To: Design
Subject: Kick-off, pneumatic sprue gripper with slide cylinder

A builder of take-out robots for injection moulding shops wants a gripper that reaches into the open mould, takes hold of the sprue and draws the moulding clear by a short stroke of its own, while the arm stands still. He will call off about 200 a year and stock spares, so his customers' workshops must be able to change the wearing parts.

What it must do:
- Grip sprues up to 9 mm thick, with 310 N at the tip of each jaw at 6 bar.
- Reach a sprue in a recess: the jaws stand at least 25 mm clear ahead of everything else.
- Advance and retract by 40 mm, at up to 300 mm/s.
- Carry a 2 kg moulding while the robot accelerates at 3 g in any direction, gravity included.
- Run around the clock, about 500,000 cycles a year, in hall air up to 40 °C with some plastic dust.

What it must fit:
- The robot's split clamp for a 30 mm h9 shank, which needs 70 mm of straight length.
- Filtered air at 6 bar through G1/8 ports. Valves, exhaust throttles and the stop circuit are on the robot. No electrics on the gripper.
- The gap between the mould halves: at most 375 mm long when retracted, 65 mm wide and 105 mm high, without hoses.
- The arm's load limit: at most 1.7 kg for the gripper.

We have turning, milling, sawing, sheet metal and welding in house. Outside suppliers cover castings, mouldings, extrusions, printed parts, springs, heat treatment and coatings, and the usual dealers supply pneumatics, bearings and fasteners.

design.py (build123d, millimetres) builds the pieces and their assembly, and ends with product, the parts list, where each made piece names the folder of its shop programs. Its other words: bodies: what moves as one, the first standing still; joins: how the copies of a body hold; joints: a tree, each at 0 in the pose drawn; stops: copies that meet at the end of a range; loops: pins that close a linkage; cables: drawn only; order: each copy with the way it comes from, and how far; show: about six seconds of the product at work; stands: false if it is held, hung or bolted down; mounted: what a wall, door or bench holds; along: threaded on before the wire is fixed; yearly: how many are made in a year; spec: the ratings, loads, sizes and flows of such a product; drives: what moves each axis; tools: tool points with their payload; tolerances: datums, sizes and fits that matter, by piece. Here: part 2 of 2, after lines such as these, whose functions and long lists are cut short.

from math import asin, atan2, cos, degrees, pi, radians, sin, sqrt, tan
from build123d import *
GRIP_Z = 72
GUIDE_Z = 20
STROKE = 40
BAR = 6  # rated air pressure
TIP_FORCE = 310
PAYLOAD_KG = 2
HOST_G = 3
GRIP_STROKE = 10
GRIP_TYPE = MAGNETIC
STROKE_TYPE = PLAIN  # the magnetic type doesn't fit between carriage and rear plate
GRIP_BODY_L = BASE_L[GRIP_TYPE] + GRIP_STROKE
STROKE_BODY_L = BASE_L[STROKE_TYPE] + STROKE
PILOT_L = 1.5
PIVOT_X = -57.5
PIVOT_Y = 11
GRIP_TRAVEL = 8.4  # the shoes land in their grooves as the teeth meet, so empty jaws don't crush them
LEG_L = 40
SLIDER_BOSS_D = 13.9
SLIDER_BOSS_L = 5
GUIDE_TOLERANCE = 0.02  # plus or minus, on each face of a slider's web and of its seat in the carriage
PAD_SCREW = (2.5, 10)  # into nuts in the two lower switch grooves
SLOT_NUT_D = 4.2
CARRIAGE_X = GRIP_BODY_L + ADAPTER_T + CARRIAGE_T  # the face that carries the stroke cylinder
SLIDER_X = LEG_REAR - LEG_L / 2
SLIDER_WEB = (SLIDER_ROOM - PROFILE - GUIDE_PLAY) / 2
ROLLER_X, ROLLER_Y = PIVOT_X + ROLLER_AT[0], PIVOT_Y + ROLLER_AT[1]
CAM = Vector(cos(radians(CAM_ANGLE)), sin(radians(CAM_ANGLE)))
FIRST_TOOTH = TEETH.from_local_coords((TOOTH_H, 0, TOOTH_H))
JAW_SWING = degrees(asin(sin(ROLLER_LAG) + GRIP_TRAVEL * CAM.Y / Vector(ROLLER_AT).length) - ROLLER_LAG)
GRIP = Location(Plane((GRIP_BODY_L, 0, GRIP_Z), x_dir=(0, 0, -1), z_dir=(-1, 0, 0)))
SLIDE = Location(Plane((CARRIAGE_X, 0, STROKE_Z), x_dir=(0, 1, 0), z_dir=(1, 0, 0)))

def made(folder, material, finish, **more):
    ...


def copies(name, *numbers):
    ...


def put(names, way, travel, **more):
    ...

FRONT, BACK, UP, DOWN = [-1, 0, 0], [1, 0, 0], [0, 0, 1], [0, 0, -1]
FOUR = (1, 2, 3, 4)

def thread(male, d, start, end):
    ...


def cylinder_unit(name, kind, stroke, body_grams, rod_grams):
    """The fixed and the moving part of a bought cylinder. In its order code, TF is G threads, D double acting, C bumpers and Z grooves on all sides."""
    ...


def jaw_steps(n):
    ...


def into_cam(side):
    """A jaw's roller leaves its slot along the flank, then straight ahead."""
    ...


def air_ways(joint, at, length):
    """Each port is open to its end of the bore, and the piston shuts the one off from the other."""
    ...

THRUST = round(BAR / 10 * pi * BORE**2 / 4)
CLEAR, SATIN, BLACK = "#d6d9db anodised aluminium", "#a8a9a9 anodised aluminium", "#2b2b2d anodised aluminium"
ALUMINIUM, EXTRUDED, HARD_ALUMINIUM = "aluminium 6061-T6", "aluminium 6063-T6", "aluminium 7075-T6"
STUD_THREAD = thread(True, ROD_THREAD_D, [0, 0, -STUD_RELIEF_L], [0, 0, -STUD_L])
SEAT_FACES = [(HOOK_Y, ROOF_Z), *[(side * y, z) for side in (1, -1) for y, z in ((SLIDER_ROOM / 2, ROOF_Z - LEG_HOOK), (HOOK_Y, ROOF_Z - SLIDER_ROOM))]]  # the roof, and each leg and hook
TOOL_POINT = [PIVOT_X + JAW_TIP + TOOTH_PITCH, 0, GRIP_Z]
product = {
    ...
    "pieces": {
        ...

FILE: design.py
        "Stroke coupling": made("stroke_coupling", "stainless steel 303", "stainless steel", threads=[STUD_THREAD]),
        "Carriage": made("carriage", ALUMINIUM, CLEAR),
        "Slider": made("slider", "acetal (POM)", "#303234 plastic"),
        "Adapter plate": made("adapter_plate", ALUMINIUM, CLEAR),
        "Upper cheek": made("upper_cheek", ALUMINIUM, BLACK),
        "Lower cheek": made("lower_cheek", ALUMINIUM, SATIN),
        "Type plate": made("type_plate", "aluminium 5052-H32", "#7e2c34 anodised aluminium"),
        "Cheek spacer": made("cheek_spacer", "stainless steel 303", "stainless steel"),
        # Bar as sold, at 30 HRC: the slim horns take the whole opening force
        "Cam yoke": made("cam_yoke", "alloy steel 42CrMo4", "blackened steel"),
        "Guide shoe": made("guide_shoe", "acetal (POM)", "#303234 plastic"),
        "Jaw": made("jaw", HARD_ALUMINIUM, CLEAR),
        "Roller pin": made("roller_pin", "stainless steel 303", "stainless steel"),
        "Roller collar": made("roller_collar", "stainless steel 303", "stainless steel"),
        **cylinder_unit("Grip", GRIP_TYPE, GRIP_STROKE, 135, 60),
        **cylinder_unit("Stroke", STROKE_TYPE, STROKE, 180, 100),
        "Flange washer": {"bought": "ISO 7092 small washer 5.3 x 9 x 1", "material": "mild steel S235", "finish": "zinc steel", "grams": 0.3},
        "Flange screw": {"bought": "ISO4762 M5x25", "finish": "zinc steel"},
        "Nut washer": {"bought": "ISO7089 M5"},
        "Flange nut": {"bought": "ISO4032 M5"},
        "Profile screw": {"bought": "ISO10642 M6x20", "finish": "zinc steel"},
        "Slot nut": {"bought": "slot nut M2.5 for a 4 mm round switch groove", "material": "stainless steel 303", "finish": "stainless steel", "grams": 0.7, "threads": [thread(False, PAD_SCREW[0], [0, 0, -SLOT_NUT_D / 2], [0, 0, SLOT_NUT_D / 2])]},
        "Pad washer": {"bought": "ISO7089 M2.5"},
        "Pad screw": {"bought": "ISO4762 M2.5x10", "finish": "zinc steel"},
        "Rod washer": {"bought": "ISO 7093 large washer 5.3 x 15 x 1.2, 300 HV", "material": "steel C45", "finish": "zinc steel", "grams": 1.5},
        "Rod screw": {"bought": "ISO4762 M5x8", "finish": "zinc steel"},
        "Cylinder screw": {"bought": "ISO4762 M5x65", "finish": "zinc steel"},
        "Slider screw": {"bought": "ISO4762 M3x12", "finish": "blackened steel"},
        "Adapter dowel": {"bought": "ISO2338 5x10"},
        "Adapter screw": {"bought": "ISO4762 M6x20", "finish": "zinc steel"},
        "Head screw": {"bought": "ISO4762 M5x55", "finish": "zinc steel"},
        "Nose screw": {"bought": "ISO4762 M4x35", "finish": "zinc steel"},
        "Pivot pin": {"bought": "hardened and ground straight pin 6 f7 x 32", "material": "bearing steel 100Cr6", "finish": "steel", "grams": 7},
        "Pivot bush": {"bought": "ISO 3547 wrapped flanged bush 6 x 8 x 8, PTFE lined", "material": "steel DC01", "finish": "steel", "grams": 1.6},
        "Guide pin": {"bought": "ISO 8734 hardened dowel pin 4 m6 x 32", "material": "bearing steel 100Cr6", "finish": "steel", "grams": 3.1},
        "Roller inner ring": {"bought": "BEARING 626"},
        "Roller outer ring": {"bought": "BEARING 626"},
    },
    # The guide's play is set by the carriage's seats, cut in one set-up, and by the webs of the sliders
    "tolerances": {
        "Carriage": {"general": "ISO 2768-mK", "features": [{"at": [SLIDER_X, y, z], "place": GUIDE_TOLERANCE} for y, z in SEAT_FACES]},
        "Slider": {"general": "ISO 2768-mK", "features": [{"at": [0, SLIDER_BOSS_D / 2 + SLIDER_WEB / 2, z], "place": GUIDE_TOLERANCE} for z in (0, SLIDER_WEB)]},
    },
    "bodies": {
        "frame": ["Shank-1"],
        "carriage": [
            "Carriage-1", "Stroke cylinder-1", "Support pad-1", "Adapter plate-1", "Grip cylinder-1", "Upper cheek-1", "Lower cheek-1", "Type plate-1", "Cheek spacer-1", "Nose screw-1",
            *[copy for name in ("Slider", "Slider screw", "Adapter dowel", "Adapter screw", "Pivot pin") for copy in copies(name, 1, 2)],
            *[copy for name in ("Cylinder screw", "Head screw", "Slot nut", "Pad washer", "Pad screw") for copy in copies(name, *FOUR)],
        ],
        "yoke": ["Cam yoke-1", "Grip rod-1", "Grip coupling-1", *copies("Guide pin", 1, 2), *copies("Guide shoe", 1, 2)],
        "far jaw": ["Jaw-1", "Roller pin-1", "Roller collar-1", *copies("Pivot bush", 1, 2), *copies("Roller inner ring", 1, 2)],
        "near jaw": ["Jaw-2", "Roller pin-2", "Roller collar-2", *copies("Pivot bush", 3, 4), *copies("Roller inner ring", 3, 4)],
        "far roller": copies("Roller outer ring", 1, 2),
        "near roller": copies("Roller outer ring", 3, 4),
    },
    # Every screw and nut in metal goes in with thread locker; only the couplings' threads list it, as glue
    "joins": [
        ["Stroke coupling-1", "Stroke rod-1", "glue"],
        ["Rod screw-1", "Stroke coupling-1", "glue"],
        ["Grip coupling-1", "Grip rod-1", "glue"],
        ["End cap-1", "Guide profile-1", "press"],
        ["Type plate-1", "Upper cheek-1", "glue"],
        *[[dowel, "Carriage-1", "press"] for dowel in copies("Adapter dowel", 1, 2)],
        *[[pin, piece, "press"] for pin in copies("Guide pin", 1, 2) for piece in ("Cam yoke-1", *copies("Guide shoe", 1, 2))],
        *[[f"{name}-{n}", f"Jaw-{n}", "press"] for name in ("Roller pin", "Roller collar") for n in (1, 2)],
        *[[f"Pivot bush-{k}", f"Jaw-{(k + 1) // 2}", "press"] for k in FOUR],
    ],
    "joints": [
        {"name": "stroke", "type": "slide", "on": "frame", "moves": "carriage", "at": [CARRIAGE_X + SLIDER_X, 0, GUIDE_Z], "axis": FRONT, "range": [0, STROKE]},
        {"name": "grip", "type": "slide", "on": "carriage", "moves": "yoke", "at": [0, 0, GRIP_Z], "axis": FRONT, "range": [0, GRIP_TRAVEL]},
        *[joint for name, side in (("far", 1), ("near", -1)) for joint in (
            {"name": f"{name} jaw", "type": "hinge", "on": "carriage", "moves": f"{name} jaw", "at": [PIVOT_X, side * PIVOT_Y, GRIP_Z], "axis": [0, 0, side], "range": [0, round(JAW_SWING, 2)]},
            {"name": f"{name} roller", "type": "hinge", "on": f"{name} jaw", "moves": f"{name} roller", "at": [ROLLER_X, side * ROLLER_Y, GRIP_Z], "axis": [0, 0, side]},
        )],
    ],
    "loops": [{"between": ["yoke", f"{name} roller"], "type": "slot", "at": [ROLLER_X, side * ROLLER_Y, GRIP_Z], "axis": UP, "along": [CAM.X, side * CAM.Y, 0]} for name, side in (("far", 1), ("near", -1))],
    "stops": [
        {"joint": "stroke", "at": 0, "between": ["Stroke rod-1", "Stroke cylinder-1"]},
        {"joint": "stroke", "at": STROKE, "between": ["Stroke rod-1", "Stroke cylinder-1"]},
        {"joint": "grip", "at": 0, "between": ["Grip rod-1", "Grip cylinder-1"]},
        {"joint": "grip", "at": GRIP_TRAVEL, "between": ["Guide shoe-2", "Lower cheek-1"]},
    ],
    "drives": [
        # The stroke rod is coupled to the rear plate, and its cylinder rides with the carriage. The speeds are estimates.
        # Exhaust throttles set them: 3 kg at 300 mm/s bring 0.14 J, and the bumpers of such a cylinder take about 0.29 J.
        {"joint": "stroke", "by": ["Stroke rod-1", "Stroke cylinder-1"], "rated": 480, "peak": THRUST, "speed": 300, "brake": False},
        {"joint": "grip", "by": ["Grip cylinder-1", "Grip rod-1"], "rated": 480, "peak": THRUST, "speed": 100, "brake": False},
    ],
    # Supply: filtered air at 0.5 to 6 bar from two 5/2 valves on the host robot, which also has the stop circuit.
    # Stroke: the front port on top advances, the rear one retracts. Grip: the rear port on the side closes, the front one opens.
    # The cylinders come greased for oiled or dry air; cams and guide grooves are greased at assembly.
    # The unit has no electrics, and ends at these four G1/8 ports.
    "cables": [],
    "tools": [{"on": "Jaw-1", "at": TOOL_POINT, "payload_kg": PAYLOAD_KG}],
    "order": [
        jaw_steps(1),
        jaw_steps(2),
        {"group": "carriage", "steps": [
            {"put": ["Carriage-1"]},
            put(copies("Adapter dowel", 1, 2), FRONT, 25),
            *[{"put": [f"Slider-{n}"], "path": [[0, -side * (SLIDER_BOSS_L + 0.5), 0], [LEG_L + 5, 0, 0]]} for n, side in ((1, 1), (2, -1))],
            put("Slider screw-1", [0, 1, 0], 20),
            put("Slider screw-2", [0, -1, 0], 20),
        ]},
        # The lower cheek is screwed fast first, and is the table on which each jaw is pinned from above
        {"group": "head and carriage", "steps": [
            {"put": ["Grip cylinder-1", "Grip rod-1"]},
            put("Grip coupling-1", FRONT, 14),
            put("Cam yoke-1", FRONT, 14),
            put(copies("Guide pin", 1, 2), UP, 30),
            put("Guide shoe-1", UP, 10),
            put("Guide shoe-2", DOWN, 10),
            put("Adapter plate-1", BACK, 10),
            {"put": ["Lower cheek-1"], "path": [[-PILOT_L - 0.5, 0, 0], [0, 0, -20]]},
            put(copies("Head screw", 1, 4), BACK, 70),
            {"put": ["@jaw 1"], "path": into_cam(1)},
            put("Pivot pin-1", UP, 35),
            {"put": ["@jaw 2"], "path": into_cam(-1)},
            put("Pivot pin-2", UP, 35),
            put("Cheek spacer-1", UP, 25),
            put("Upper cheek-1", UP, 15),
            put("Nose screw-1", UP, 42),
            put(copies("Head screw", 2, 3), BACK, 70),
            put("Type plate-1", UP, 5),
            put("@carriage", BACK, 25),
            put(copies("Adapter screw", 1, 2), BACK, 30),
        ]},
        # The pad's nuts are started on their screws, slid into the grooves with it, and tightened there
        {"group": "pad", "steps": [
            {"put": ["Support pad-1"]},
            put(copies("Pad washer", *FOUR), DOWN, 12),
            put(copies("Pad screw", *FOUR), DOWN, 22),
            put(copies("Slot nut", *FOUR), UP, 8),
        ]},
        {"group": "stroke unit", "steps": [
            {"put": ["Stroke cylinder-1", "Stroke rod-1"]},
            put("@pad", BACK, 45),
            put("Stroke coupling-1", BACK, 14),
        ]},
        # Carriage and pad both sit on the profile when the cylinder is bolted between them, so they lie in line
        {"put": ["Guide profile-1"]},
        put("@head and carriage", BACK, 250),
        put("@stroke unit", BACK, 85),
        put(copies("Cylinder screw", *FOUR), BACK, 85),
        put("Rear plate-1", BACK, 12),
        put("Profile screw-1", BACK, 25),
        put("Rod washer-1", BACK, 8),
        put("Rod screw-1", BACK, 15),
        put("Shank-1", BACK, 12),
        put(copies("Flange washer", *FOUR), BACK, 10),
        put(copies("Flange screw", *FOUR), BACK, 30),
        *[{"put": copies(name, *pair), "path": [[-travel, 0, 0], [0, 15 * side, 0]]} for name, travel in (("Nut washer", 9), ("Flange nut", 7.4)) for pair, side in (((1, 4), 1), ((2, 3), -1))],
        put("End cap-1", FRONT, 10),
    ],
    "show": [
        {"move": {"stroke": STROKE}, "seconds": 1.2},
        {"move": {"grip": GRIP_TRAVEL}, "seconds": 0.7},
        {"move": {"stroke": 0}, "seconds": 1.4},
        {"move": {"stroke": STROKE}, "seconds": 1},
        {"move": {"grip": 0}, "seconds": 0.7},
        {"move": {"stroke": 0}, "seconds": 1},
    ],
    "spec": {
        "size": [338, 56, 94.5],
        "grams": 1370,
        "mates": [["Grip cylinder-1", "G1/8"], ["Stroke cylinder-1", "G1/8"]],
        "work": [{"drive": "grip", "by": "fluid", "out": "near jaw", "travel": 8, "newtons": 2 * TIP_FORCE * -FIRST_TOOTH.X, "rated": THRUST}],
        "loads": [
            {"in": "Grip cylinder-1", "bar": BAR},
            {"in": "Stroke cylinder-1", "bar": BAR},
            *[{"on": f"Jaw-{n}", "newtons": TIP_FORCE, "way": [0, side, 0], "at": [PIVOT_X + FIRST_TOOTH.X, side * (PIVOT_Y + FIRST_TOOTH.Y), GRIP_Z]} for n, side in ((1, 1), (2, -1))],
            *[{"on": "Jaw-1", "newtons": 10 * PAYLOAD_KG * HOST_G, "way": way, "at": TOOL_POINT} for way in (DOWN, [0, 1, 0])],
            {"joint": "stroke", "newtons": THRUST},
            {"joint": "grip", "newtons": THRUST},
        ],
        "flows": [*air_ways("grip", GRIP, GRIP_BODY_L), *air_ways("stroke", SLIDE, STROKE_BODY_L)],
    },
}
